**Self-propelled pallet stretch wrapper**

**Who needs it and why**
- Small warehouses and packers whose pallets differ in size, and who have no floor to spare for a fixed machine.
- One person brings the wrapper to a standing pallet and starts it. It drives round the load by itself and winds film on it.

**Volume**
- 300 a year, sold from a catalogue.

**Work**
- Loads up to 2.5 m high, down to 600 × 600 mm and 100 kg. The lightest must not shift or tip.
- Working speed at least 45 m/min.
- Film stretched by at least 250% before it is laid, with at most 80 N of pull on the load.
- 30 pallets of 1.2 × 0.8 m on a charge, twelve rounds each.
- Recharging overnight from a 230 V socket.

**It must accept**
- Film rolls 500 mm high on a 76 mm core, up to 250 mm across and 20 kg.
- A mains lead with an IEC C13 socket.
- Fork tines of 120 × 50 mm from the side, for loading.

**Limits**
- Standing height up to 3.2 m; height for shipping up to 1.1 m.
- Mass up to 450 kg without film.
- 24 V on board, as on our other floor machines, and 950 W of rated motor power in all.

**Strength**
- 300 N downward on a hand grip.
- 300 N backward on any part that touches the load.

**Safety**
- If it runs into a person, it stops before anything rigid reaches them.
- A foot under a descending part stops that part.
- Nothing drops if a part of the lift breaks.
- An operator can push it clear with a flat battery.

**Environment**
- Indoors, on flat dry floors, among people and without a fence.

The designer's answer:

**What tips it, and what holds it down**

The machine is tall and carries 20 kg of film at the top. I budget 350 kg without film, so 370 kg with a full roll. With the roll raised, I estimate the mass centre at 195 mm ahead of the rear axle and 990 mm up. That restores 370 × 9.81 × 0.195 = 708 N m. At peak, two wheels of 125 mm radius with 24 N m each push with 384 N, which tips it back with 380 N m. The film's 64 N, pulling at the top, add 97. The kingpin is 738 mm ahead of the axle, so (708 − 380 − 97) / 0.738 = 313 N stay on the front wheels.

This settles the drive. A driven front wheel unloads itself as it pulls and, at friction 0.7, ends at about 350 N, or 300 with the film pulling. I drive the rear wheels through one 400 W transaxle with a differential. Its controller is limited to 30 A, for a slower start: 40 A would give 32 N m a wheel and leave only about 140 N on the front wheels. The two batteries, 62 kg, lie low over the front.

**Finding the way round a load**

A steering motor with distance sensors would take a share of the 950 W and add a powered axis to make safe. Instead, a 314 mm turf tyre runs along the load on an arm that is bolted to the steering bogie. A spring turns the bogie toward the load with 42 N m when the wheels are straight. The tyre's lever is then 387 mm, so it presses with about 110 N. With 64 N of film pull that makes 174 N, against 294 N of friction under a 100 kg load at 0.3.

The bogie turns 45° each way. At full lock the robot circles a point 738 mm to its right, and the tyre's inner edge runs on a 336 mm radius. A 600 mm square reaches 424 mm at its corners, so the tyre can stay on it. A shock absorber and two rubber-sleeved posts end the swing.

**A mast that stands at 2.87 m and ships at 0.95 m**

A telescopic mast needs a second set of rails and a second lift stage. The standing limit allows one fixed length, so I hinge it. The mast is folded from 3 mm S235, with five welded ribs. Six M10 bolts hold it between two cheeks, and two more form a hinge 675 mm up. Folded forward, with the tiller lowered and turned aside, the machine is 945 mm high.

At peak drive, with the film pulling at the top, the bolts see about 487 N m: 187 from the carriage's overhang, 126 from its inertia, 58 from the mast's and 116 from the film. That puts 2.6 kN on the worst bolt, besides its share of the weight.

**Lifting the film**

The carriage travels 2,229 mm to its upper switch, which puts the film's top edge at 2,805 mm. That leaves film to fold over a 2.5 m load.

A screw with 5 mm lead would need 1,000 rpm for 83 mm/s, and a 20 mm screw 2.4 m long whips at about 420. A roller chain 08B-1 has no such limit. Carriage, trolley and roll weigh about 76 kg, or 750 N. I rate the lift at 1,100 N, which takes 38 N m on the 34.6 mm sprocket radius. The 350 W motor gives 1.8 × 80 × 0.45 = 65 N m through a self-locking worm.

Four acetal rollers run in cold-drawn steel channels. A separate rope leads to an arrester under the mast's cap, which holds the trolley if the chain fails.

**Stretching without pulling**

Braking the roll alone would stretch the film, but the load would then feel the full 170 to 230 N. At 2.5 m, 1.51 m above the mass centre, that adds up to 347 N m to the drive's 380 and, with 727 against 708, lifts the front wheels.

So two rubber-covered rollers stretch the film between them. Gears of 80, 25 and 20 teeth turn the second four times as fast as the first: 300%. A sprung dancer sets the pull on the load: 193 N × 50 mm / (2 × 75 mm) = 64 N.

The film must not slip on the slow roller. It wraps it by 157°, which at friction 0.8 multiplies the roll brake's 33 N by nine, to about 297 N. Threading such a path by hand is awkward, so two idlers sit in a gate. The film is laid flat, and shutting the gate presses it into place.

With film that takes 230 N, the slow roller's shaft needs 4 × (230 − 64) × 0.0375 − (230 − 33) × 0.0375 = 17.5 N m. The 200 W gearmotor is rated for 16 there and peaks at 40.

**Stopping in front of a person**

Only the rear axle brakes. At friction 0.7 with the carriage up, that gives 2.6 m/s². From 50 m/min, with 80 ms of delay, the robot needs 67 + 133 = 200 mm. A polypropylene hoop stands 225 mm ahead of the nearest rigid part, the raised tiller, and its ends press two switches. The transaxle could do 76 m/min, but that needs about 410 mm, so the controller is locked at 50.

Under the carriage hangs a plate that a foot can lift by 12 mm. Its switches open after 1.5 mm, which leaves 0.13 s at full lowering speed.

**Making 300 a year**

At this volume I avoid tools made for one piece.
- **Chassis, bogie, mast and carriage frames:** laser-cut S235, folded where needed and welded; the carriage's sole and the feeler arm's plate are S355. The deck is 6.35 mm and the skirts 4.76 mm. Threads go straight into thick plate where a nut can't be reached.
- **Hood, cabinet and doors:** DC01 sheet, 1.5 to 2.3 mm. The hood wall is rolled to a constant radius.
- **Kingpin, journals and shafts:** turned from S355 or C45.
- **Pinions and idler gear:** hobbed C45 with hardened teeth. The large gear stays soft.
- **Mast cover:** sawn aluminium channel.

Motors, wheels, bearings, chain, switches and controllers are bought.

**Power and leads**

The motors' rated currents are 21, 18 and 11 A. The robot's middle runs 894 mm from the load, so a round is about 9.6 m. Thirty pallets take 69 minutes, and at 50 A that is 58 Ah of the 100 Ah in two 12 V gel batteries. A 10 A charger refills them overnight.

The carriage's five leads run in an energy chain inside the mast. The tiller's lead passes through the hollow kingpin.

**Building and servicing**

The chassis is welded and coated first. Then come transaxle, bogie, feeler and bumper; then the lift drive, mast and trolley; then cabinet, carriage, batteries, hood and the rear pocket's covers. The steering spring is hooked on slack and drawn up by two screws through the wheel arch. The lift chain is tensioned from the mast's top. The hood comes off with three screws, and two doors open the cabinet.

**Check against the brief**

- Load height 2.5 m: met, film to 2,805 mm.
- 600 mm, 100 kg loads: with the wheels parallel to the face, 174 of 294 N push the load, and 64 × 2.5 + 110 × 0.166 = 178 of 100 × 9.81 × 0.3 = 294 N m tip it. Not shown at the corners: turned 15° toward the face, the tyre's lever shrinks to 183 mm, at 28° to nothing, and its push grows. Spring and arm have to be worked out for that, then tested.
- Speed 45 m/min: met, 50.
- Stretch 250%: 300% by gearing, if the film grips at the assumed friction of 0.8; to be tested. Film that takes 230 N exceeds the motor's continuous rating, 17.5 against 16 N m. That stays open: it needs a slower gearbox.
- Pull 80 N: 64 N calculated, to be tested.
- 30 pallets a charge: 58 Ah calculated, but the 100 Ah are a 20-hour rating. The capacity at 50 A, new and aged, must come from the battery's data, then be tested. Overnight charging: met on 10 A, 58 × 1.2 / 10 = 7 hours and a slower finish.
- Film roll and mains lead: met, 250 mm across leaves 33 mm to the carriage, and the inlet is a C14.
- Fork tines: met with the mast folded; the pockets are 145 and 161 mm wide and 62 mm high. Upright, the mass centre lies over the rear tine, so it must not be lifted that way. Two screwed 3 mm plates close the rear pocket while the mast stands, and come off for the forks once it is folded.
- Height: met, 2,870 mm standing and 945 mm for shipping.
- Mass 450 kg: budget 350. The pieces come to roughly 400, still inside; to be weighed. The tipping sums rest on the budget and must be redone with the true mass and its centre.
- 24 V and 950 W: met, 400 + 350 + 200.
- 300 N on a grip: met, 300 × 150 / 375 = 120 of 235 MPa in its tube with the load at the outer end and on one leg.
- 300 N on the feeler: met, 300 × 146 / 476 = 92 of 305 MPa at the axle's thread root, and 2,130 × 82 / 1,534 = 114 of 345 MPa in each of the two S355 posts that end the swing.
- Stopping before a person is hit: 200 of 225 mm at the hoop, less its travel before the switches open, which is still to be calculated; to be tested. Missed beside it: with straight wheels the feeler tyre runs 32 mm ahead of the hoop, with wheels turned fully left 440 mm, and nothing senses a person there. The feeler arm needs a switched bumper of its own, ahead of arm and tyre; its reach in turns, where the tyre outruns the robot, and its way round the load's corners have to be worked out. Missed too if the tiller is left down: it then reaches about 300 mm ahead of the hoop, and no switch prevents a start. A switch at the tiller's catch must block the wrapping cycle until the tiller is up; its place there and its lead's way through the turning kingpin have to be worked out.
- Foot and falling carriage: provided for, to be tested.
- Pushing with a flat battery: a hand lever frees the brake, but the force to push the machine and turn its motor through 30:1 isn't shown; to be calculated and measured.

One weak spot remains. The slots beside the mast cover are 20 mm wide and open, with the chain 68 mm behind them. A fixed guard inside the cover must stand between slots and chain; its room beside the trolley has to be worked out.

Open points, not yet in the model that follows:
- The arm's bumper, the tiller's switch, the chain's guard and the stretch motor's slower gearbox hold up its release, as do the sums still missing above. Until then, work among people without a fence is missed.

design.py (build123d, millimetres) builds the pieces and their assembly, and ends with product, the parts list, where each made piece names the folder of its shop programs. Part 1 of 7:

FILE: design.py
"""Self-propelled pallet stretch wrapper. The front is toward -y, the robot's left toward +x, the origin under the rear axle."""
from functools import cache
from math import acos, atan2, cos, degrees, radians, sin, sqrt, tan

from build123d import *


SUB = Mode.SUBTRACT
BASE = (Align.CENTER, Align.CENTER, Align.MIN)
UP, DOWN, LEFT, RIGHT, REAR, FRONT = (0, 0, 1), (0, 0, -1), (1, 0, 0), (-1, 0, 0), (0, 1, 0), (0, -1, 0)
SIDES = (1, -1)

# Stock sheet and plate
T15, T19, T23, T3, T5, T6, T10, T13 = 1.52, 1.9, 2.28, 3.04, 4.76, 6.35, 9.53, 12.7
BEND_R = {T15: 1.6, T19: 2, T3: 3.2, T5: 5, T6: 8}
PITCH = {3: 0.5, 4: 0.7, 5: 0.8, 6: 1, 8: 1.25, 10: 1.5, 12: 1.75, 16: 2, 20: 2.5}
CLEAR = {3: 3.4, 4: 4.5, 5: 5.5, 6: 6.6, 8: 9, 10: 11, 12: 13.5, 16: 17}
SEAT, PRESS, BUSH_PRESS, PLASTIC_PRESS = 0.01, 0.02, 0.05, 0.08  # interference: light and firm bearing seats, bushes, seats in acetal
SLIDE = 0.02  # play of a bearing's standing ring on its axle
COVER_HOLE = 8  # for M6, with room for a weldment's scatter
WELD_GAP = 0.2
EDGE_BREAK = 0.3  # brushed onto the cut edges that a hand meets
CLINCH_D, STANDOFF_D = 8.7, 4.2  # shanks of an M6 self-clinching nut and of an M3 standoff

# Chassis
HALF = 345
NOSE_Y, TAIL_Y = -530, 115
DECK_Z, FLOOR_Z, SKIRT_Z = 308, 234, 36
UNDER_Z, FLOOR_TOP, INSIDE = DECK_Z - T6, FLOOR_Z + T5, HALF - T5
POCKET_1, POCKET_2 = (-666, -505), (-323, -178)  # fork pockets
SKIRT_Y, SKIRT_TOP = -650, 175
ARM_SLOT_Y, LEDGE_Z = -425, 137
ARCH_Z, ARCH_R = 130, 155
BAND_ANGLE = 134
AXLE_WALL_X, AXLE_WALL_Z, RIB_X = 275, 90, 128
DECK_PORT, PORT_D = (240, -10), 36  # cable way through the deck
TAB_W, TAB_H, TAB_HOLE = 30, 42, 28

# Drive axle
WHEEL_R, WHEEL_W, RIM_R, WHEEL_X = 125, 50, 90, 317
AXLE_D, AXLE_END, AXLE_BOLT_Y = 20, 334, 42
AXLE_FLANGE_X, AXLE_SLOT = AXLE_WALL_X - T5 - T15, 39  # a shim fills the play at each wall
AXLE_KEY, AXLE_KEY_X = (6, 32), 312
TRACTION_MOTOR = (48, 55)  # behind and above the axle
BRAKE_X, BRAKE_D, BRAKE_LEVER, BRAKE_SWING = (210, 250), 82, 80, 30  # the lever frees the brake, so that the robot can be pushed
BRAKE_WINDOW = ((212, 250), (88, 70))  # hand hole in the rear plate

# Steering bogie; in its own frame the front is toward -y
KING_Y, STEER = -738, 45  # each way; the feeler arm stops 35 short of the end of its slot
BOGIE_HALF, BOGIE_Z, BOGIE_TOP, BOGIE_TAIL = 39.5, 62, 165, 240
KING_BEARING = (30, 55, 17)  # 32006 tapered roller bearing
KING_SEAL, KING_SLEEVE_L = (38, 55, 7), 20  # shaft seals to DIN 3760; the upper one runs on a hardened sleeve
HOUSING_Z, HOUSING_D, HOUSING_BORE, HOUSING_FLANGE, HOUSING_PCD = 224, 75, 48, (110, 10), 93
KING_BEARING_Z = (HOUSING_Z + KING_SEAL[2] + 1, DECK_Z + HOUSING_FLANGE[1])  # their outer faces
HOUSING_TOP, NIPPLE_Z = KING_BEARING_Z[1] + KING_SLEEVE_L, KING_BEARING_Z[1] + 8.5  # grease goes down through both bearings
KINGPIN = [(30, 15), (50, 53), (KING_SEAL[0], 14), (30 + SEAT, 104), (20, 33)]
KINGPIN_BORE = 10  # way for the jog lead
FRONT_R, FRONT_RIM_R, FRONT_X = 100, 71, 138
FRONT_HUB = 44
POST_D, SLEEVE_D, SLEEVE_L, POST_Z = 25, 33, 30, 138
POST_X = (BOGIE_HALF + SLEEVE_D / 2) / sin(radians(STEER))
ARM_BOLTS = [(0, 122), (-16, 180), (16, 180)]
EYE_RING, EYE_RING_Y = (36, 16, 10), -48
DAMPER, DAMPER_CAP, DAMPER_NOSE = (25, 100), (20, 13), 28  # takes the 58 J of the steering spring from full lock
DAMPER_TRAVEL = (-1, 24)  # the posts end the swing 1 before its stroke does
STRIKER, STRIKER_ANGLE = (30, 25, 15), 45  # on the feeler arm; the plane of its face runs through the kingpin

# Steering spring, its lever and the rope to the bogie's tail
ROPE_PIN_Y, ROPE_Z = 258, 170
LEVER_AT, LEVER_Z, LEVER_L, LEVER_ANGLE = (110, -190), 175, 375, 32
TAIL_L, TAIL_ANGLE, LOBE_L, LOBE_ANGLE = 85, 70, 115, 5  # on the lever
LOBE_SWEEP, LOBE_OFFSET, LOBE_RUN_OUT = 33, 18, 12  # from full lock to straight ahead its edge falls 10 across the sensor's face
LEVER_HUB, HUB_Z = (30, 20, 48), 167
SPRING_Z, SPRING_EYE = 148, (-225, -137)
DRAW_BAR, DRAW_PITCH = [(16, 37), (12, 6.2), (16, 37)], 60  # two screws beside the spring draw it 85; it is slack after 75
STEER_SPRING = dict(wire=6, outer=46, active_coils=31, free_length=262)  # 42 N m with the wheels straight, 110 N at the feeler

# Tiller
PIVOT_Y, PIVOT_Z, PIVOT_D, BUSH_D = -238, 60, 16, 20
TILLER_W, TILLER_H, TILLER_WALL, TILLER_R = 80, 40, 2, 4
TILLER_OFFSET, TILLER_START, TILLER_KNEE, TILLER_UPPER = 23, 30, 565, 450
LOWER_ANGLE, UPPER_ANGLE, TILLER_SWING = 43, 72, 50  # 3 degrees more, and the raised tiller would meet the hood
CHEEK = [(-364, 180), (-396, 150), (-262, 27, 10), (-232, 21, 10), (-183, 58, 8), (-244, 156, 6)]
STOP_BAR_Y, STOP_BAR_W = -201, 12
SPRING_PIN, SPRING_ANCHORS, SPRING_X = (-243, 112), [(-90, 142), (-90, 82)], (58, 72)
TILLER_SPRING = dict(wire=1.8, outer=13, active_coils=54, free_length=119)
GRIP_D, GRIP_WALL, GRIP_R, GRIP_TOP, GRIP_H, GRIP_OUT = 20, 1.5, 30, 13, 112, (190, 165)
JOG_X, JOG_D, BLOCK_SCREW = 22, 16, 11
BUTTON_BLOCK, BLOCK_THREAD = (12, TILLER_H - 2 * TILLER_WALL - 0.6, 16), 8
GROMMET_AT, GROMMET_D = 35, 12  # way for the jog lead
CATCH, CATCH_SCREWS = (60, 30, 14), [(s * 20, -214) for s in SIDES]  # holds the raised tiller with 26 N m
SIDE_HOLE = (-200, 138)

# Feeler
ARM_Y, ARM_W, ARM_H, ARM_WALL, ARM_R = -490, 60, 40, 3, 5
ARM_Z, ARM_RISE, ARM_ANGLE = 168, 74, 30
ARM_ROOT_X, ARM_KNEE_X, FEELER_X, BLOCK_L, BLOCK_BORE = 130, -395, -795, 60, 20.5
FEELER_R, FEELER_W, FEELER_RIM_R, FEELER_Z, FEELER_HUB = 157, 104, 83, 76, 70
AXLE_SHORT = 0.5  # a seat ends so far inside its wheel, so that the end screw clamps both inner rings and their spacer
WHEEL_SPACER, FEELER_SPACER = (20.5, 27, 39), (17.5, 23, 33)  # bore, ends and collar
FEELER_AXLE, FEELER_LAND, FEELER_SETTING = [(17 - SLIDE, FEELER_HUB - AXLE_SHORT), (20, 246)], 4, 90
CENTRE_DEPTH = 5  # the 60 degree centre hole in the feeler axle's top

# Bumper
BUMPER_R, BUMPER_Y, BUMPER_END, BUMPER_T, BUMPER_Z, BUMPER_H = 325, -925, -625, 5, 44, 85
PIVOT_POST_D, BUMPER_PIVOT_Y, BRACKET_END, EAR_R = 20, -655, -470, 22
PADDLE_X = BUMPER_R - BUMPER_T - T6
BUMPER_PIVOT_X = PADDLE_X - PIVOT_POST_D / 2
BUMPER_SCREWS = [(y, BUMPER_Z + z) for y in (-669, -637) for z in (12, BUMPER_H - 12)]
BUMPER_SWITCH, SWITCH_HOLES, SWITCH_SETTING = (296, -560), (12.7, -12.7), 6
PADDLE_STOP_Y, PADDLE_STOP_H, PADDLE_PLAY = -600, 30, 3  # the paddle meets its stop before the switch's plunger bottoms
PADDLE_STOP_X = PADDLE_X - PADDLE_PLAY - STOP_BAR_W / 2

# Hood and cabinet: one top plane
SEAM_Y, SEAM_Z, SLOPE = -330, 690, 7
HOOD_END = SEAM_Y - 2
CREST_Y, CHAMFER_Z = 70, 703
WELL, WELL_Z, RECESS_Y = 140, 638, -625
HANDLE_AT, HANDLE, HANDLE_CUT, HANDLE_STUD = (-416, 492), (111, 55), (86, 42), 49.5
HOOD_SCREW_Y = -421
LATCH_AT, HINGE_Z, HINGE_AT = (-259, 503), (370, 649), (HALF - 7.5, TAIL_Y + 6)
HINGE_LEAF = 15  # in a fork of 16: end play for the welding's scatter and the coat
CABINET_X = HALF - T23 - 0.5
ISOLATOR_AT, ISOLATOR_SCREWS = (235, -203), [(26, 26), (-26, -26)]
INLET_AT, INLET_SCREWS = (243, 430), [(-18, 0), (18, 0)]
DECK_EARTH, SHELL_EARTH, DOOR_EARTH = (262, 45), (295, 400), (20, 380)
STUD_FOOT, STUD_L, LOCK_WASHER_T, LUG_T = 0.8, 12, 0.6, 0.8
WELL_SCREWS = [(s * 129, y) for s in SIDES for y in (-281, -196)]
LEDGE, LEDGE_Y = (25, 5), (-305, -172)
WELL_WINDOW = (-168, 20)  # the mast's bolts are reached through it from the doors
CABINET_SCREWS = [(s * x, y) for s in SIDES for x in (190, 300) for y in (SEAM_Y + 18, TAIL_Y - 18)]
BULKHEAD_PORT = (280, 570)
DOOR_SWING = 170
EARTH_BOW = [(322, y, DECK_Z + 10) for y in (80, 50)]  # the door's earth lead hangs in a bow that lasts for its whole swing

# Mast
MAST_HALF, MAST_FRONT, MAST_REAR, MAST_TOP, MAST_JOINT = 125, -128, 100, 2865, 640
FRONT_CHAMFER, REAR_CHAMFER, MAST_LIP, MAST_BEND = 22, 12, 90, 10
MAST_IN = MAST_HALF - T3
FOOT_HALF = MAST_HALF + T19  # the mast drops freely between the cheeks, and a shim fills each side
FOOT_IN, CHEEK_X = FOOT_HALF - T5, FOOT_HALF + T6
MAST_BOLTS, CHEEK_TOP = [(-80, 672), (0, 672), (-40, 704)], 725
# For shipping the mast folds forward on the cheeks' ears and lies over the hood's bed, its head on the crate's trestle; the robot is then 945 high.
# The carriage stays on its buffers in the foot; the rear cover comes off, the idler is let down by 100 and the six mast bolts come out.
# Chain and leads stay joined. Bolted upright, the mast stands with the chassis
MAST_HINGE, HINGE_LUG, HINGE_NOSE, HINGE_MITRE = (-148, 675), (40, 12), 18, 45
RAIL_Y, RAIL_W, RAIL_H, RAIL_WALL = 58, 50, 25, 5  # cold-drawn channel with parallel flanges, 40 +/-0.2 between them
RAIL_Z, FOOT_RAIL_Z = (MAST_JOINT + 0.5, 2830), (DECK_Z + 10, MAST_JOINT - 0.5)  # they part at the mast's joint
GUIDE_W, GUIDE_Z = 22, (590, MAST_JOINT + 10)  # both rails of a side bear on one guide, which lines them up
RAIL_SCREW_Z, FOOT_SCREW_Z = [722 + 351 * k for k in range(6)] + [2818], (350, 615)
RAIL_SLOT = CLEAR[5] + 2  # a rail's lowest screw sets its height; the others stand in slots that their heads cover
CAP_DEPTH, CAP_SCREW_Z, CAP_SIDE_Y, CAP_FRONT_X = 42, 2846, (-72, 2), 64
HATCH_AT, HATCH, HATCH_SCREW = (-20, 2609), (90, 114), 50
BEACON_AT = (-45, 2805)
LIMIT_Y, LIMIT_Z, LIMIT_PITCH = 17, (440, 2746), 49
COVER, COVER_Z, COVER_SCREW_X, COVER_SCREW_Z = (140, 30, 2), DECK_Z + 1, 22, 345  # leaves two slots of 20, a finger's length from the chain
CAP_UNDER = MAST_TOP - T6
COVER_L = CAP_UNDER - 1 - COVER_Z
FOOT_PORT, BOX_PORT, SMALL_PORT_D = (-70, 500), (-55, 1440), 24  # cable ways
RIB_W, RIB_LEG, RIB_PITCH = 24, 21.5, 410  # five ribs, welded in on a gauge, hold the rails' spacing to 0.3
DUCT_X, DUCT, DUCT_L = 72, (48, 25), RIB_PITCH - 5  # between the ribs
FOLD_BOW = (95, 25)  # slack of the leads at the mast's hinge
BOX_LEAD_SHIFT = 18  # the control box's leads leave the duct toward the side wall, clear of the arrester's eye as it passes

# Lift: 08B-1 chain on 17-tooth sprockets
CHAIN_PITCH, SPROCKET_TEETH, CHAIN_LINKS, CHAIN_W, CHAIN_H = 12.7, 17, 392, 11.3, 11.8
SPROCKET_R = CHAIN_PITCH / sin(radians(180 / SPROCKET_TEETH)) / 2
CHAIN_Y, LIFT_Z = -11, 370
IDLER_Z = LIFT_Z + (CHAIN_LINKS - SPROCKET_TEETH) * CHAIN_PITCH / 2
LIFT_SHAFT, OUTPUT_Z = [(18, 77), (20, 330)], (28, 106)
LIFT_SHAFT_X = -CHEEK_X - OUTPUT_Z[0] - LIFT_SHAFT[0][1]
LIFT_KEYS = [(-200, 18, 40), (10, 20, 25)]  # place along x, shaft diameter, length
REDUCER_FLANGE, REDUCER_PCD, BEARING_BOLT, INSERT_SCREW_Z = (95, 15), 87, 45, 29.5
FORK_HALF, FORK_W, FORK_TOP, FORK_SCREW = 47, 60, 2806, (24, 17)  # its two screws pass the idler's axle, one on each side
BUFFERS, BUFFER_H, TOP_BUFFER_H = [(s * 85, 42) for s in SIDES], 30, 15

# Trolley
TROLLEY_X, TROLLEY_Y, TROLLEY_H, ROLLER_SPAN, TROLLEY_BOLT_X = 88, 31, 262, 190, 58
TROLLEY_Z = DECK_Z + BUFFER_H + TROLLEY_H / 2
LIFT = CAP_UNDER - TOP_BUFFER_H - TROLLEY_Z - TROLLEY_H / 2
LINK_T, LINK_SCREWS = 1.5, [(a * CHAIN_PITCH, b * CHAIN_PITCH / 2) for a in SIDES for b in SIDES]  # K2 attachment to ISO 606
BRIDGE_Y, BRIDGE_H = CHAIN_Y + SPROCKET_R + 8.9, 140
ROLLER, SIDE_PLAY = [(52, 4), (RAIL_W - 2 * RAIL_WALL - 1, 15)], 0.5
ROLLER_X = MAST_IN - RAIL_H - SIDE_PLAY - ROLLER[0][1]
ROLLER_PIN, ROLLER_SHIM = [(10, 22), (17, 10), (12 + SEAT, 8)], 1  # shims of 0 to 2 under the pins' collars set the side play
PIN_SOCKET, PIN_PILOT = (5, 5), (5.1, 7.5)  # a hexagon key holds the pin while its nut is turned
LOBE_Y, LIMIT_LEAD = LIMIT_Y - 9, 15  # the lobe reaches the middle of a limit sensor this far before the buffer
LIMIT_LOBE = (LIMIT_Z[0] - LIMIT_LEAD - TROLLEY_Z, LIMIT_Z[1] + LIMIT_LEAD - TROLLEY_Z - LIFT)

# Fall arrester under the mast's cap; its rope ends on the trolley
ARRESTER, ARRESTER_AT, ARRESTER_PITCH = (56, 76, 100), (78, -70), 36
LUG_X, LUG_AT, LUG_H, ROPE_EYE = 58, (-38, 440), 40, (22, 5)

# Energy chain for the carriage's five leads
LOOP_X, LOOP, LOOP_INSIDE, LOOP_Z = -79, (37, 25), (28, 18), TROLLEY_Z - 45
RIB_EDGE = MAST_FRONT + T3 + RIB_W
LOOP_Y = (RIB_EDGE + T5 + LOOP[1] / 2, LOBE_Y - T5 - LOOP[1] / 2)  # its fixed and its moving strand
LOOP_R = (LOOP_Y[1] - LOOP_Y[0]) / 2  # over six diameters of the thickest lead
HANGER_H, HANGER_SCREW, BRACKET_FLOOR = 30, 9, 4
HANGER_Z = round(LOOP_Z + LIFT / 2 + 50, -1)  # 50 above where the loop stands at full lift
RIB_Z = [HANGER_Z - 13 + k * RIB_PITCH for k in range(-2, 3)]  # the middle one carries the hanger
LEAD_X, LEAD_Z, LEAD_HOLE, LEAD_PITCH = -68, TROLLEY_Z + 46, 20, 5.5
CLAMP_Y, CLAMP_SCREW = (74, 104), 21

# Film carriage
BACK_Y, CARRIAGE_X, CARRIAGE_Y, GUARD_W = 178, (-245, 110), 397, 30
SOLE_Z, HEAD_Z, LID_Z = 58, 598, (601, 662)
FILM_AT, FILM_D, FILM_H, CORE_D, FILM_Z = (268, 316), 165, 500, 76, 74
MODULE, GEAR_TEETH, PINION_TEETH, GEAR_W, GEAR_Z = 2, 80, 20, 16, 615  # 4:1, 300% stretch
IDLER_TEETH, IDLER_GEAR_W, BACKLASH = 25, 18, 0.2  # the idler gear turns both rollers the same way
TOOTH_HRC, TOOTH_SKIN, GRIND_STOCK = 50, 0.8, 0.1  # the teeth of the pinions and the idler gear are induction hardened, and their bores then ground
# The film is laid flat behind both stretch rollers, and the gate's two idlers press it into a W; then it goes round the dancer and the exit idler
GATE_AT, GATE_SWING = (-224, 373), 90  # the gate turns about the exit idler
ROLLER_LINE, SLOW_R, FAST_R, MOTOR_ANGLE = -15, 252, 128, 219  # seen from the gate's hinge; the motor from the slow roller
GATE_IDLERS = [(310, -21), (190, -21)]  # radius and angle of the entry and the middle idler; the film wraps each roller by 157 degrees
GATE_BAR, GATE_R, GATE_X, GATE_TIP_Y, FINGER_W = 38, 19, (-140, 70), 232, 31
GATE_PLAY = 1  # end play between the flanges of its two bushes
GATE_BUSH, PLUNGER_AT, PLUNGER_PIN, PLUNGER_TRAVEL = (22, 14), (94, 374), 8, 8
GATE_SWITCH_AT, GATE_SWITCH_L, NIP_GAP, GUARD_TOP = (96, 244), 36, 6, HEAD_Z - 12
ENTRY_GUARD_X = TROLLEY_BOLT_X + 15  # leaves room for a socket on the carriage's bolts
DRUM_D, DRUM_WALL, DRUM_Z, DRUM_L, DRUM_SEAT, RUBBER_D = 65, 3, FILM_Z, 504, (60, 20), 75
RUBBER_BORE = DRUM_D + 0.1
JOURNAL_D, GEAR_KEY, VENT_D = 15, (5, 14), 5
CUP_D, CUP_FLANGE, CUP_SEAT, CUP_PCD, MOTOR_PCD, MOTOR_PILOT = 40, (62, 6), 10, 51, 66, 50
IDLER_D, IDLER_L, IDLER_FOOT, COLLAR = 32, 510, 71, (14, 10.2)
ARM_FOOT = SOLE_Z + 5  # of gate and dancer
SHAFT_Z = (ARM_FOOT + T5, HEAD_Z - 5 - T5)
DANCER_AT, DANCER_L, DANCER_SWING = (-122, 248), 75, 30
FLAG_L, FLAG_W, FLAG_STOP, FLAG_FLAT, DANCER_POST = 50, 20, 30, 4.5, (12, 200)
HOOK_D, HOOK_GROOVE, HOOK_Z = 12, (8, 4), 629  # the posts that the spring is hooked on
DANCER_SPRING = dict(wire=3, outer=22, active_coils=30, free_length=122)  # 92 to 193 N
HEAD_SCREWS, LID_TABS = [(x, BACK_Y + 16) for x in (-205, -10, 85)], [(-170, 1), (70, 1), (20, -1)]
HEAD_PORTS, GUARD_PORTS = [(50, 209), (-185, 215)], [(193, LEAD_Z), (280, 68)]  # cable ways
DANCER_SENSOR, SENSOR_HOLES = (-160, 251), [(-5, 9), (-5, -9)]
EYE_X, EYE_Z, EYE_HOLES = -229, 560, [(8, 12.7), (8, -12.7)]
SPINDLE, TOP_PLUG_Z, TOP_PLUG_L, FOOT_CONE_L = [(25, 465), (12, 32)], 445, 40, 36
PLUG_SEAT, PLUG_TIP = (CORE_D - 0.5, 14), 55  # the cones catch a core that is 10 off
PLUG_RIBS, RIB_TIP, FLUTE_R, FLUTE_END = 6, (CORE_D + 2, 11), 4.5, 5  # the foot plug's ribs bite into the core
PLUG_TUBE, THRUST_WASHER = (30, 26), (44, 26, 1.5)
# Roll brake, inside the core: a nut sets the spring to between 60 and 340 N, and that presses both plugs on the felt. At 230 N it holds the film back
# with 33 N on a full roll and 59 N at the core; the slow roller multiplies that by nine, against the 230 N that stretch the film
BRAKE_SPRING = dict(wire=4, outer=35, active_coils=4.5, free_length=54, fitted_length=42)

# Trip plate under the carriage: a foot lifts it by up to 12, and its switches open after 1.5
TRIP_TRAVEL, TRIP_PIN, TRIP_HEAD = 12, 8, (14, 3)
TRIP_Z = SOLE_Z - T6 - CUP_FLANGE[1] - 2.75 - TRIP_TRAVEL  # it comes up against the heads of the cups' screws
TRIP_PINS = [(-232, 215), (-232, 312), (330, 268), (326, 372)]
TRIP_SWITCHES, TRIP_SWITCH, TRIP_SCREW, SWITCH_TRAVEL = [((30, 222), 0), ((-182, 328), 90)], (38, 18, 44), 13, 14

# Control box
BOX_X, BOX_Y, BOX_Z, BOX_RIM = 222, (-123, 117), (1276, 1693), 14
BOX_SCREWS, BOX_WINDOW = [(y, z) for y in (-85, 10) for z in (1305, 1664)], ((-9, 1485), (178, 320))
SCREEN_AT, SCREEN, SCREEN_CUT, DISPLAY = (-3, 1553), (144, 188), (132, 178), (87, 152)
START_AT, STOP_AT, LOCK_AT, BUTTON_D = (-55, 1368), (55, 1368), (69, 1423), 22
BOX_HINGE_Z, BOX_STOP_Z = (1360, 1610), (1345, 1625)
RELEASE_X, RELEASE_Z = 165, (1540, 1480)  # hold-to-run buttons in the rear wall: raise, and back off
KEY_DROP = 125

# Batteries and electrics
BATTERY, BATTERY_X, BATTERY_Y, POLE_Y, ROD_X, ROD_Y = (172, 330, 215), 89, -508, 135, 192, -485
POLE_SEAT, POLE_H, FUSE_BAR, FUSE_X, FUSE_CUBE = 6, 20, 3, (24, 50), (22, 18)
CHARGER_AT, CHARGER = (255, -450), (84, 190, 90)
PANEL_X, PANEL_Y, PANEL_TOP, PANEL_SCREW_Y = 175, (-295, 80), 640, (-270, -110, 60)
PANEL_PORT, BOARD_X = (-130, 436), PANEL_X - T5 + 14
DIN_AT, DIN_L = (-150, 590), 280
PLC, TERMINALS = (-232, (110, 90, 66), 18, 4), (-108, (128, 60, 46), 8, 12)  # place along y, size, terminals in a row, their openings
SAFETY_RELAY = (-26, (22.5, 99, 114), 4, 4)
BOARD_AT, BOARD, BOARD_T, BOARD_HOLES = (-218, 383), (140, 90), 1.6, [(x, y) for x in (-65, 65) for y in (-40, 40)]
BOARD_PLUGS = {"supply": (-50, 32), "PLC": (-27, 32), "relay": (8, 32), "beacon": (35, 32), "contactor": (51, 32), "stop": (-48, -32),
               "left bumper": (-27, -32), "right bumper": (-6, -32), "carriage": (15, -32), "brake": (35, -32), "lift brake": (51, -32),
               "release": (-3, -12), "mode": (8, 14)}
UNITS = {  # on the panel: centre (y, z) and width, height, depth
    "traction": ((-212, 487), (130, 84, 48)), "lift": ((20, 487), (84, 76, 36)), "stretch": ((-72, 383), (84, 76, 36)),
    "contactor": ((36, 590), (50, 64, 70)), "fuse": ((32, 383), (60, 34, 34)), "guard": ((32, 424), (56, 34, 30))}


def polar(r, angle, at=(0, 0)):
    return at[0] + r * cos(radians(angle)), at[1] + r * sin(radians(angle))


def ring_of(count, pcd, at=(0, 0), start=0):
    return [polar(pcd / 2, start + 360 * k / count, at) for k in range(count)]


def top_z(y):
    """Height of the sloping top of hood and cabinet."""
    return SEAM_Z + (y - SEAM_Y) * tan(radians(SLOPE))


def facing(at, way, across=None):
    """A place whose z axis points along way."""
    return Location(Plane(origin=at, z_dir=way, x_dir=across or (REAR if abs(Vector(way).X) > 0.9 else LEFT)))


def spot(place, *at):
    """A point of a place, in the product's frame."""
    return (place * Pos(*at)).position


BOGIE = Pos(0, KING_Y) * Rot(0, 0, -STEER)
TILLER = BOGIE * Pos(0, PIVOT_Y, PIVOT_Z) * Rot(90 - LOWER_ANGLE, 0, 0) * Pos(0, -TILLER_OFFSET, TILLER_START)
KNEE = TILLER * Pos(0, 0, TILLER_KNEE - TILLER_START) * Rot(LOWER_ANGLE - UPPER_ANGLE, 0, 0)
TILLER_HEAD = KNEE * Pos(0, 0, TILLER_UPPER)
LEAN = radians(LOWER_ANGLE + TILLER_SWING - 90)  # the raised tiller leans on the bogie's nose
BOGIE_NOSE = PIVOT_Y - (TILLER_OFFSET - TILLER_H / 2) / cos(LEAN) + (BOGIE_TOP - PIVOT_Z) * tan(LEAN)
LEVER = Pos(*LEVER_AT, LEVER_Z) * Rot(0, 0, LEVER_ANGLE)
LEVER_TAIL, COUNTER_AT = polar(TAIL_L, TAIL_ANGLE), polar(LOBE_L, LEVER_ANGLE + LOBE_ANGLE, LEVER_AT)
ROPE_ENDS = spot(BOGIE, 0, ROPE_PIN_Y, ROPE_Z), spot(LEVER, 0, -LEVER_L, ROPE_Z - LEVER_Z)
CRANK_L = ARM_RISE / sin(radians(ARM_ANGLE))
STRIKER_Y = ARM_Y + ARM_W / 2 + STRIKER[2]
STRIKER_X, STRIKER_R = (KING_Y - STRIKER_Y) * tan(radians(STRIKER_ANGLE)), (STRIKER_Y - KING_Y) / cos(radians(STRIKER_ANGLE))
DAMPER_SKEW = DAMPER_TRAVEL[1] / STRIKER_R / 2  # it lies on the striker's path, and is 1.7 degrees off square at each end of its stroke
DAMPER_WAY = (*polar(-1, STRIKER_ANGLE + degrees(DAMPER_SKEW)), 0)
DAMPER_PLACE = facing((STRIKER_X, STRIKER_Y, ARM_Z), DAMPER_WAY, UP) * Pos(0, 0, DAMPER_TRAVEL[0] - DAMPER_CAP[1] - DAMPER_CAP[0] / 2 * tan(DAMPER_SKEW))
DAMPER_SEAT = DAMPER_PLACE * Pos(0, 0, -DAMPER_NOSE)
INNER_ARM_L, OUTER_ARM_L = ARM_ROOT_X - ARM_KNEE_X, ARM_KNEE_X - CRANK_L * cos(radians(ARM_ANGLE)) - FEELER_X - BLOCK_L / 2
TOP = Pos(0, SEAM_Y, SEAM_Z) * Rot(SLOPE, 0, 0)
RECESS_FALL = atan2(top_z(RECESS_Y) - WELL_Z, HOOD_END - RECESS_Y)
HEAD_TOP = HEAD_Z + T6
DANCER = Pos(*DANCER_AT)
FLAG = DANCER * Rot(0, 0, 180)
DANCER_ROLLER_AT = (DANCER_AT[0] - DANCER_L, DANCER_AT[1])
FLAG_STOPS = [tuple(spot(FLAG * Rot(0, 0, -turn), s * (FLAG_W / 2 + 5), FLAG_STOP))[:2] for s, turn in ((-1, 0), (1, DANCER_SWING))]
SLOW_AT, FAST_AT = (polar(r, ROLLER_LINE, GATE_AT) for r in (SLOW_R, FAST_R))
MOTOR_AT = polar(MODULE * (GEAR_TEETH + PINION_TEETH) / 2, MOTOR_ANGLE, SLOW_AT)
FIRST_MESH, SECOND_MESH, DRUM_SPAN = MODULE * (GEAR_TEETH + IDLER_TEETH) / 2, MODULE * (IDLER_TEETH + PINION_TEETH) / 2, SLOW_R - FAST_R
IDLER_GEAR_AT = polar(FIRST_MESH, ROLLER_LINE + 180 + degrees(acos((FIRST_MESH ** 2 + DRUM_SPAN ** 2 - SECOND_MESH ** 2) / (2 * FIRST_MESH * DRUM_SPAN))), SLOW_AT)
ENTRY_AT, MIDDLE_AT = (polar(r, angle, GATE_AT) for r, angle in GATE_IDLERS)
GATE_STOPS = [(GATE_SWITCH_AT[0], GATE_TIP_Y - 6.5), (GATE_AT[0] - 12, GATE_AT[1] - GATE_R - 6.5)]  # M8 heads: shut and open


def between(spring, a, b, pin, axis=UP):
    """Place, length and ends of a spring that is hooked round two pins of that diameter, which lie along axis."""
    a, b = Vector(a), Vector(b)
    way, reach = (b - a).normalized(), (pin + spring["wire"]) / 2
    a, b = a - way * reach, b + way * reach
    return facing(a, way, Vector(axis).cross(way)), (b - a).length, tuple(a), tuple(b)


STEER_COIL = between(STEER_SPRING, spot(LEVER, *LEVER_TAIL, SPRING_Z - LEVER_Z), (*SPRING_EYE, SPRING_Z), DRAW_BAR[1][0])
TILLER_COILS = [between(TILLER_SPRING, spot(BOGIE, s * x, *anchor), spot(BOGIE, s * x, *SPRING_PIN), 8, (*polar(1, -STEER), 0))
                for x, anchor in zip(SPRING_X, SPRING_ANCHORS) for s in SIDES]
DANCER_COIL = between(DANCER_SPRING, (*DANCER_POST, HOOK_Z), spot(FLAG, 0, FLAG_L, HOOK_Z), HOOK_GROOVE[0])


# ---------------------------------------------------------------- features

def polygon(points):
    """A face through corners (x, y) or (x, y, radius)."""
    if sum(a[0] * b[1] - a[1] * b[0] for a, b in zip(points, [*points[1:], points[0]])) < 0:
        points = points[::-1]
    face = Face(Wire.make_polygon([p[:2] for p in points]))
    for x, y, r in (p for p in points if len(p) == 3):
        face = face.fillet_2d(r, [face.vertices().sort_by_distance((x, y, 0))[0]])
    return face


def contour(points, mode=Mode.ADD):
    add(polygon(points), mode=mode)


def panel(x0, x1, y0, y1, r=0, mode=Mode.ADD):
    contour([(x, y, r) if r else (x, y) for x, y in ((x0, y0), (x1, y0), (x1, y1), (x0, y1))], mode)


def window(at, size, r=2):
    panel(at[0] - size[0] / 2, at[0] + size[0] / 2, at[1] - size[1] / 2, at[1] + size[1] / 2, r, SUB)


def holes(d, *points):
    with Locations(*points):
        Circle(d / 2, mode=SUB)


def block(x0, x1, y0, y1, z0, z1, mode=Mode.ADD):
    add(Solid.make_box(x1 - x0, y1 - y0, z1 - z0, Plane((x0, y0, z0))), mode=mode)


def boss(d, at, way, length, mode=Mode.ADD):
    add(Solid.make_cylinder(d / 2, length, Plane(origin=at, z_dir=way)), mode=mode)


def drill(d, way, depth, *points):
    add([Solid.make_cylinder(d / 2, depth, Plane(origin=p, z_dir=way)) for p in points], mode=SUB)


def tap(d, at, way, depth):
    """A blind thread; its core hole goes three pitches further."""
    core, deep = (d - PITCH[d]) / 2, depth + 3 * PITCH[d]
    side = polygon([(0, 0), (d / 2, 0), (d / 2, depth), (core, depth), (core, deep), (0, deep + core * tan(radians(31)))])
    add(Plane(origin=at, z_dir=way).location * Solid.revolve(Plane.XZ * side, 360, Axis.Z), mode=SUB)


def keyseat(key, at, along, out, depth):
    """A round-ended seat for a parallel key (width, length), cut into a shaft from its surface at that point."""
    with BuildSketch(Plane(origin=at, x_dir=along, z_dir=out)) as seat:
        SlotOverall(key[1], key[0])
    extrude(seat.sketch, -depth, mode=SUB)


def stepped(steps, bores=(), edge=0.5, z=0):
    """Half section of a turned piece from (diameter, length) steps outside and inside, with its edges broken."""
    def flank(rows, out):
        points, at = [], z
        for k, (d, length) in enumerate(rows):
            before, after = (out * (d - rows[j][0]) / 2 if 0 <= j < len(rows) else 2 * edge for j in (k - 1, k + 1))
            points += [(d / 2 - out * edge, at), (d / 2, at + edge)] if before > 1.5 * edge else [(d / 2, at)]
            at += length
            points += [(d / 2, at - edge), (d / 2 - out * edge, at)] if after > 1.5 * edge else [(d / 2, at)]
        return points
    outer = flank(steps, 1)
    return Plane.XZ * polygon(outer + (flank(bores, -1)[::-1] if bores else [(0, outer[-1][1]), (0, z)]))


def folded(points, t, r=None):
    """Section of a bent sheet whose outside runs through the points; the metal lies to the left, and so do all bends."""
    r, path = r or BEND_R[t], [Vector(p) for p in points]
    ways = [(b - a).normalized() for a, b in zip(path, path[1:])]
    lefts = [Vector(-w.Y, w.X) * t for w in ways]
    inner = [path[0] + lefts[0], *(p + (a + b) / (1 + u.dot(v)) for p, a, b, u, v in zip(path[1:], lefts, lefts[1:], ways, ways[1:])), path[-1] + lefts[-1]]
    def rounded(line, radius):
        return [(p.X, p.Y, radius) if 0 < k < len(line) - 1 else (p.X, p.Y) for k, p in enumerate(line)]
    return polygon(rounded(path, r + t) + rounded(inner, r)[::-1])


def flange(a, b, up, t, height, boxed=False):
    """Folds a flange up from the edge a-b of the sheet's outer face, with the sheet on the left. A boxed one closes on its neighbours."""
    a, b, up, reach = Vector(a), Vector(b), Vector(up), BEND_R[t] + t
    along, length, cut = (b - a).normalized(), (b - a).length, reach + t / 2
    frame = Plane(origin=a, x_dir=up.cross(along), z_dir=along).location
    start, relief = (cut, cut) if boxed else (0, t)
    def prism(face, z0, z1):
        return frame * Solid.extrude(Pos(0, 0, z0) * face, (0, 0, z1 - z0))
    def strip(x0, x1, y0, y1):
        return polygon([(x0, y0), (x1, y0), (x1, y1), (x0, y1)])
    add([prism(strip(-t, cut, 0, t), z, z + relief) for z in (start - relief, length - start)], mode=SUB)
    add(prism(strip(-t, cut, 0, t), start, length - start), mode=SUB)
    add(prism(folded([(0, height), (0, 0), (cut, 0)], t), start, length - start))
    if boxed:
        add(prism(strip(0, t, cut, height), t + 0.1, length - t - 0.1))


def tray(x0, x1, y0, y1, t, height):
    """A sheet on z = 0 with all four sides folded up."""
    block(x0, x1, y0, y1, 0, t)
    corners = [(x0, y0, 0), (x1, y0, 0), (x1, y1, 0), (x0, y1, 0)]
    for a, b in zip(corners, corners[1:] + corners[:1]):
        flange(a, b, UP, t, height, boxed=True)


def brushed(blank, pick):
    """A sheet piece as it leaves the deburring brush, with the picked edges broken."""
    with BuildPart() as p:
        add(blank)
        chamfer(pick(p.part), EDGE_BREAK)
    return p.part


def rims(plate):
    """The outline of a flat piece, on both its faces."""
    return [edge for face in plate.faces().sort_by(SortBy.AREA)[-2:] for edge in face.outer_wire().edges()]


def lengthwise(cut_faces, t):
    """The edges that run along those cut faces of a sheet."""
    return [edge for face in cut_faces for edge in face.edges() if edge.length > 2 * t]


def cut_edges(t):
    """Picks the straight cut edges of a folded sheet of that thickness."""
    def pick(sheet):
        narrow = [face for face in sheet.faces().filter_by(GeomType.PLANE) if 2 * face.area < t * face.outer_wire().length]
        return [edge for edge in lengthwise(narrow, t) if edge.length > 5 * t]
    return pick


def box_tube(w, h, wall, r, length, start=0, end=0):
    """Box section along z; its ends are mitred about x by those angles."""
    with BuildSketch(Plane.XY.offset(-h)) as section:
        RectangleRounded(w, h, r)
        RectangleRounded(w - 2 * wall, h - 2 * wall, r - wall, mode=SUB)
    extrude(section.sketch, length + 2 * h)
    split(bisect_by=Plane(Rot(start, 0, 0)), keep=Keep.TOP)
    split(bisect_by=Plane(Pos(0, 0, length) * Rot(end, 0, 0)), keep=Keep.BOTTOM)


def channel(w, h, wall, length):
    """Channel section along z, with its back on y = 0."""
    with BuildSketch() as section:
        panel(-w / 2, w / 2, 0, h)
        panel(wall - w / 2, w / 2 - wall, wall, h, mode=SUB)
    extrude(section.sketch, length)


def gear_outline(teeth):
    """Involute teeth of 20 degrees, one of them on the x axis."""
    pitch_r = MODULE * teeth / 2
    base, root, tip = pitch_r * cos(radians(20)), pitch_r - 1.25 * MODULE, pitch_r + MODULE
    def involute(r):
        pressure = acos(min(base / r, 1))
        return degrees(tan(pressure) - pressure)
    half = 90 / teeth - degrees(BACKLASH / 2 / pitch_r) + involute(pitch_r)
    radii = [max(base, root) + (tip - max(base, root)) * k / 4 for k in range(5)]
    edges = []
    for angle in (360 * k / teeth for k in range(teeth)):
        rise, fall = ([polar(r, angle + s * (half - involute(r))) for r in radii] for s in (-1, 1))
        foot = half - involute(root)
        edges += [Edge.make_spline([Vector(p) for p in rise]), Edge.make_three_point_arc(rise[-1], polar(tip, angle), fall[-1]),
                  Edge.make_spline([Vector(p) for p in fall[::-1]]),
                  Edge.make_three_point_arc(polar(root, angle + foot), polar(root, angle + 180 / teeth), polar(root, angle + 360 / teeth - foot))]
        if base > root:
            edges += [Edge.make_line(polar(root, angle - foot), rise[0]), Edge.make_line(fall[0], polar(root, angle + foot))]
    return Face(Wire(edges))


# ---------------------------------------------------------------- chassis

HOUSING_SCREWS = ring_of(6, HOUSING_PCD, (0, KING_Y), 30)
POSTS = [(s * POST_X, KING_Y) for s in SIDES]
CHARGER_SCREWS = [(CHARGER_AT[0] + x, CHARGER_AT[1] + s * (CHARGER[1] / 2 + 8)) for x in (-28, 28) for s in SIDES]
RODS = [(s * ROD_X, ROD_Y) for s in SIDES]
PANEL_SCREWS = [(PANEL_X + 20, y) for y in PANEL_SCREW_Y]
COVER_FOOT_SCREWS = [(s * COVER_SCREW_X, MAST_REAR - 36) for s in SIDES]
DRAW_SCREWS = [(SPRING_EYE[1], SPRING_Z + s * DRAW_PITCH / 2) for s in SIDES]
POCKET_SCREWS = [(y, (FLOOR_TOP + UNDER_Z) / 2) for y in (POCKET_2[0] - 14, POCKET_2[1] + 14)]


def deck_blank():
    with BuildPart() as p:
        with BuildSketch():
            panel(-HALF, HALF, NOSE_Y, TAIL_Y)
            with Locations((0, NOSE_Y)):
                Circle(HALF)
            holes(HOUSING_D + 0.4, (0, KING_Y))
            holes(PORT_D, DECK_PORT)
            holes(6, *HOUSING_SCREWS, *RODS, *CABINET_SCREWS, *PANEL_SCREWS, *COVER_FOOT_SCREWS, *BUFFERS)
            holes(5, *CHARGER_SCREWS)
        extrude(amount=T6)
    return p.part


def make_deck():
    return brushed(deck_blank(), rims)


def floor_blank():
    rear = POCKET_2[1] + T3
    with BuildPart() as p:
        with BuildSketch():
            with Locations((0, NOSE_Y)):
                Circle(HALF)
            panel(-HALF, HALF, NOSE_Y, 0, mode=SUB)
            contour([(-HALF, NOSE_Y), (HALF, NOSE_Y), (HALF, POCKET_1[1]), (INSIDE, POCKET_1[1]), (INSIDE, rear), (225, rear, 8), (225, -102, 12), (70, -102, 12),
                     (70, rear, 8), (-INSIDE, rear), (-INSIDE, POCKET_1[1]), (-HALF, POCKET_1[1])])  # the tongue carries the corner switch
            holes(HOUSING_D + 1, (0, KING_Y))
            holes(POST_D + 0.4, *POSTS)
            holes(12.5, COUNTER_AT)
        extrude(amount=T5)
    return p.part


def make_floor():
    return brushed(floor_blank(), rims)


def side_plate(front):
    with BuildPart() as p:
        with BuildSketch(Plane.YZ):
            contour([(SKIRT_Y, SKIRT_Z, 3), (TAIL_Y, SKIRT_Z), (TAIL_Y, UNDER_Z), (POCKET_1[1], UNDER_Z), *front])
            panel(*POCKET_2, FLOOR_TOP, DECK_Z, mode=SUB)
            holes(6, *POCKET_SCREWS)
            holes(2 * ARCH_R, (0, ARCH_Z))
            panel(0, TAIL_Y, SKIRT_Z, ARCH_Z, mode=SUB)
        extrude(amount=T5)
    return p.part


def left_side_blank():
    return side_plate([(POCKET_1[1], SKIRT_TOP, 3), (SKIRT_Y, SKIRT_TOP, 3)])


def right_side_blank():
    return side_plate([(POCKET_1[1], FLOOR_Z), (ARM_SLOT_Y, FLOOR_Z, 3), (ARM_SLOT_Y, LEDGE_Z, 3), (SKIRT_Y, LEDGE_Z, 3)])


def make_left_side():
    return brushed(left_side_blank(), rims)


def make_right_side():
    return brushed(right_side_blank(), rims)


def pocket_cover_blank():
    """Closes the rear fork pocket while the mast stands; upright, the mass centre lies over that tine"""
    with BuildPart() as p:
        with BuildSketch(Plane.YZ):
            panel(POCKET_2[0] - 26, POCKET_2[1] + 26, FLOOR_Z, UNDER_Z, 6)
            holes(CLEAR[6], *POCKET_SCREWS)
        extrude(amount=T3)
    return p.part


def make_pocket_cover():
    return brushed(pocket_cover_blank(), rims)


def make_nose_band():
    with BuildPart() as p:
        with BuildSketch():
            Circle(HALF)
            Circle(INSIDE, mode=SUB)
            contour([(0, 0), *[polar(2 * HALF, -90 + k * BAND_ANGLE / 2) for k in (-1, 0, 1)]], Mode.INTERSECT)
        extrude(amount=UNDER_Z - FLOOR_TOP)
    return p.part


def web(half):
    with BuildPart() as p:
        with BuildSketch(Plane.XZ):
            panel(-half, half, 0, UNDER_Z - FLOOR_TOP)
        extrude(amount=T3)
    return p.part


def make_cross_web():
    return web(INSIDE)


def make_front_web():
    return web(round(sqrt(INSIDE ** 2 - (POCKET_1[0] - T3 - NOSE_Y) ** 2) - 0.5))


def rear_plate_blank():
    with BuildPart() as p:
        with BuildSketch(Plane.XZ):
            contour([(-AXLE_WALL_X, 60, 10), (AXLE_WALL_X, 60, 10), (AXLE_WALL_X, 245, 10), (INSIDE, 245), (INSIDE, UNDER_Z), (-INSIDE, UNDER_Z), (-INSIDE, 245),
                     (-AXLE_WALL_X, 245, 10)])
            window(*BRAKE_WINDOW, 12)
        extrude(amount=T5)
    return p.part


def make_rear_plate():
    return brushed(rear_plate_blank(), rims)

def make_axle_wall():
    with BuildPart() as p:
        with BuildSketch(Plane.YZ):
            contour([(POCKET_2[1] + T3, AXLE_WALL_Z, 20), (TAIL_Y - T5, AXLE_WALL_Z), (TAIL_Y - T5, UNDER_Z), (POCKET_2[1] + T3, UNDER_Z)])
            with Locations((0, WHEEL_R - 40)):
                SlotCenterToCenter(80, AXLE_SLOT, rotation=90, mode=SUB)
            holes(CLEAR[10], *[(s * AXLE_BOLT_Y, WHEEL_R) for s in SIDES])
            holes(CLEAR[8], *DRAW_SCREWS)
        extrude(amount=T5)
    return p.part


def make_axle_shim():
    with BuildPart() as p:
        with BuildSketch(Plane.YZ):
            panel(-55, 55, -34, 24, 3)
            with Locations((0, 20)):
                SlotCenterToCenter(40, AXLE_SLOT, rotation=90, mode=SUB)
            holes(CLEAR[10], *[(s * AXLE_BOLT_Y, 0) for s in SIDES])
        extrude(amount=T15)
    return p.part


def make_damper_bracket():
    """Hangs from the floor, square to the shock absorber, and reaches the right side plate; x is up"""
    reach = (INSIDE + DAMPER_SEAT.position.X) / DAMPER_WAY[1]
    with BuildPart() as p:
        with BuildSketch():
            contour([(-DAMPER[0], -reach), (-DAMPER[0], -DAMPER[0], 12), (FLOOR_Z - ARM_Z, -DAMPER[0]), (FLOOR_Z - ARM_Z, -reach)])
            holes(DAMPER[0], (0, 0))
        extrude(amount=-T10)
    return p.part


def make_deck_rib():
    with BuildPart() as p:
        with BuildSketch(Plane.YZ):
            panel(POCKET_2[1] + T3, TAIL_Y - T5, FLOOR_TOP, UNDER_Z)
        extrude(amount=T5)
    return p.part


def make_cover_tab():
    with BuildPart() as p:
        with BuildSketch(Plane.XZ):
            contour([(-TAB_W / 2, 0), (TAB_W / 2, 0), (TAB_W / 2, TAB_H, 6), (-TAB_W / 2, TAB_H, 6)])
            holes(6, (0, TAB_HOLE))
        extrude(amount=-T6)
    return p.part


def make_battery_tray():
    x, y = (size / 2 + T19 + 0.8 for size in BATTERY[:2])
    with BuildPart() as p:
        tray(-x, x, -y, y, T19, 25)
    return p.part


def make_battery_clamp():
    with BuildPart() as p:
        extrude(Plane.YZ * folded([(-20, 20), (-20, 0), (20, 0), (20, 20)], T19), ROD_X + 16, both=True)
        drill(CLEAR[6], UP, T19, *[(s * ROD_X, 0, 0) for s in SIDES])
    return p.part


# ---------------------------------------------------------------- bumper

def make_bumper():
    with BuildPart() as p:
        with BuildSketch():
            for r, mode in ((BUMPER_R, Mode.ADD), (BUMPER_R - BUMPER_T, SUB)):
                with Locations((0, BUMPER_Y + 400)):
                    SlotCenterToCenter(800, 2 * r, rotation=90, mode=mode)
            panel(-HALF, HALF, BUMPER_END, 400, mode=SUB)
        extrude(amount=BUMPER_H)
        drill(CLEAR[5], LEFT, 2 * HALF, *[(-HALF, y, z - BUMPER_Z) for y, z in BUMPER_SCREWS])
    return p.part


def make_bumper_bracket():
    """A channel inside the skirt; it is the same on both sides, turned over."""
    half, ear = (LEDGE_Z - SKIRT_Z) / 2, BUMPER_PIVOT_X - INSIDE
    with BuildPart() as p:
        extrude(Plane.XZ.offset(-BRACKET_END) * folded([(ear - EAR_R, -half), (0, -half), (0, half), (ear - EAR_R, half)], T3), BRACKET_END - BUMPER_PIVOT_Y + EAR_R,
                dir=FRONT)
        with BuildSketch():
            panel(ear - EAR_R, 0, SKIRT_Y, BRACKET_END)
            with Locations((ear, BUMPER_PIVOT_Y + 20)):
                SlotCenterToCenter(40, 2 * EAR_R, rotation=90)
            holes(12.3, (ear, BUMPER_PIVOT_Y))
            with Locations(*[(BUMPER_SWITCH[0] - INSIDE, BUMPER_SWITCH[1] + y) for y in SWITCH_HOLES]):  # the switch is set in slots
                SlotCenterToCenter(SWITCH_SETTING, CLEAR[4], mode=SUB)
        extrude(amount=half, both=True, mode=Mode.INTERSECT)
    return p.part


PIVOT_POST_L, PIVOT_BUSH_L = LEDGE_Z - SKIRT_Z - 2 * T3 - 1, T3 + 1


def make_pivot_post():
    with BuildPart() as p:
        revolve(stepped([(PIVOT_POST_D, PIVOT_POST_L)]), Axis.Z)
        tap(8, (0, 0, 0), UP, 15)
        tap(8, (0, 0, PIVOT_POST_L), DOWN, 15)
    return p.part


def make_pivot_bush():
    with BuildPart() as p:
        revolve(stepped([(12, PIVOT_BUSH_L)], [(8.5, PIVOT_BUSH_L)], 0.3), Axis.Z)
    return p.part


def make_paddle():
    """Carries the bumper's end; its tail presses the switch when the hoop is pushed in"""
    with BuildPart() as p:
        with BuildSketch(Plane.YZ):
            panel(BUMPER_PIVOT_Y - 24, BUMPER_SWITCH[1] + 20, BUMPER_Z, BUMPER_Z + BUMPER_H, 4)
            holes(5, *BUMPER_SCREWS)
        extrude(amount=T6)
    return p.part


def make_paddle_stop():
    with BuildPart() as p:
        Box(STOP_BAR_W, STOP_BAR_W, PADDLE_STOP_H, align=BASE)
    return p.part


# ---------------------------------------------------------------- steering

FRONT_SEAT = (20 - SLIDE, FRONT_HUB - AXLE_SHORT)
FRONT_SHOULDER = FRONT_X - FRONT_HUB / 2


def make_kingpin_housing():
    (_, outer, width), (low, high) = KING_BEARING, KING_BEARING_Z
    bores = [(outer - PRESS, low + width - HOUSING_Z), (HOUSING_BORE, high - low - 2 * width), (outer - PRESS, HOUSING_TOP - high + width)]
    with BuildPart() as p:
        revolve(stepped([(HOUSING_D, DECK_Z - HOUSING_Z), HOUSING_FLANGE, (HOUSING_D, KING_SLEEVE_L)], bores), Axis.Z)
        drill(CLEAR[6], UP, HOUSING_FLANGE[1], *[(x, y - KING_Y, DECK_Z - HOUSING_Z) for x, y in HOUSING_SCREWS])
        drill(6, LEFT, HOUSING_D / 2, (0, 0, NIPPLE_Z - HOUSING_Z))
    return p.part
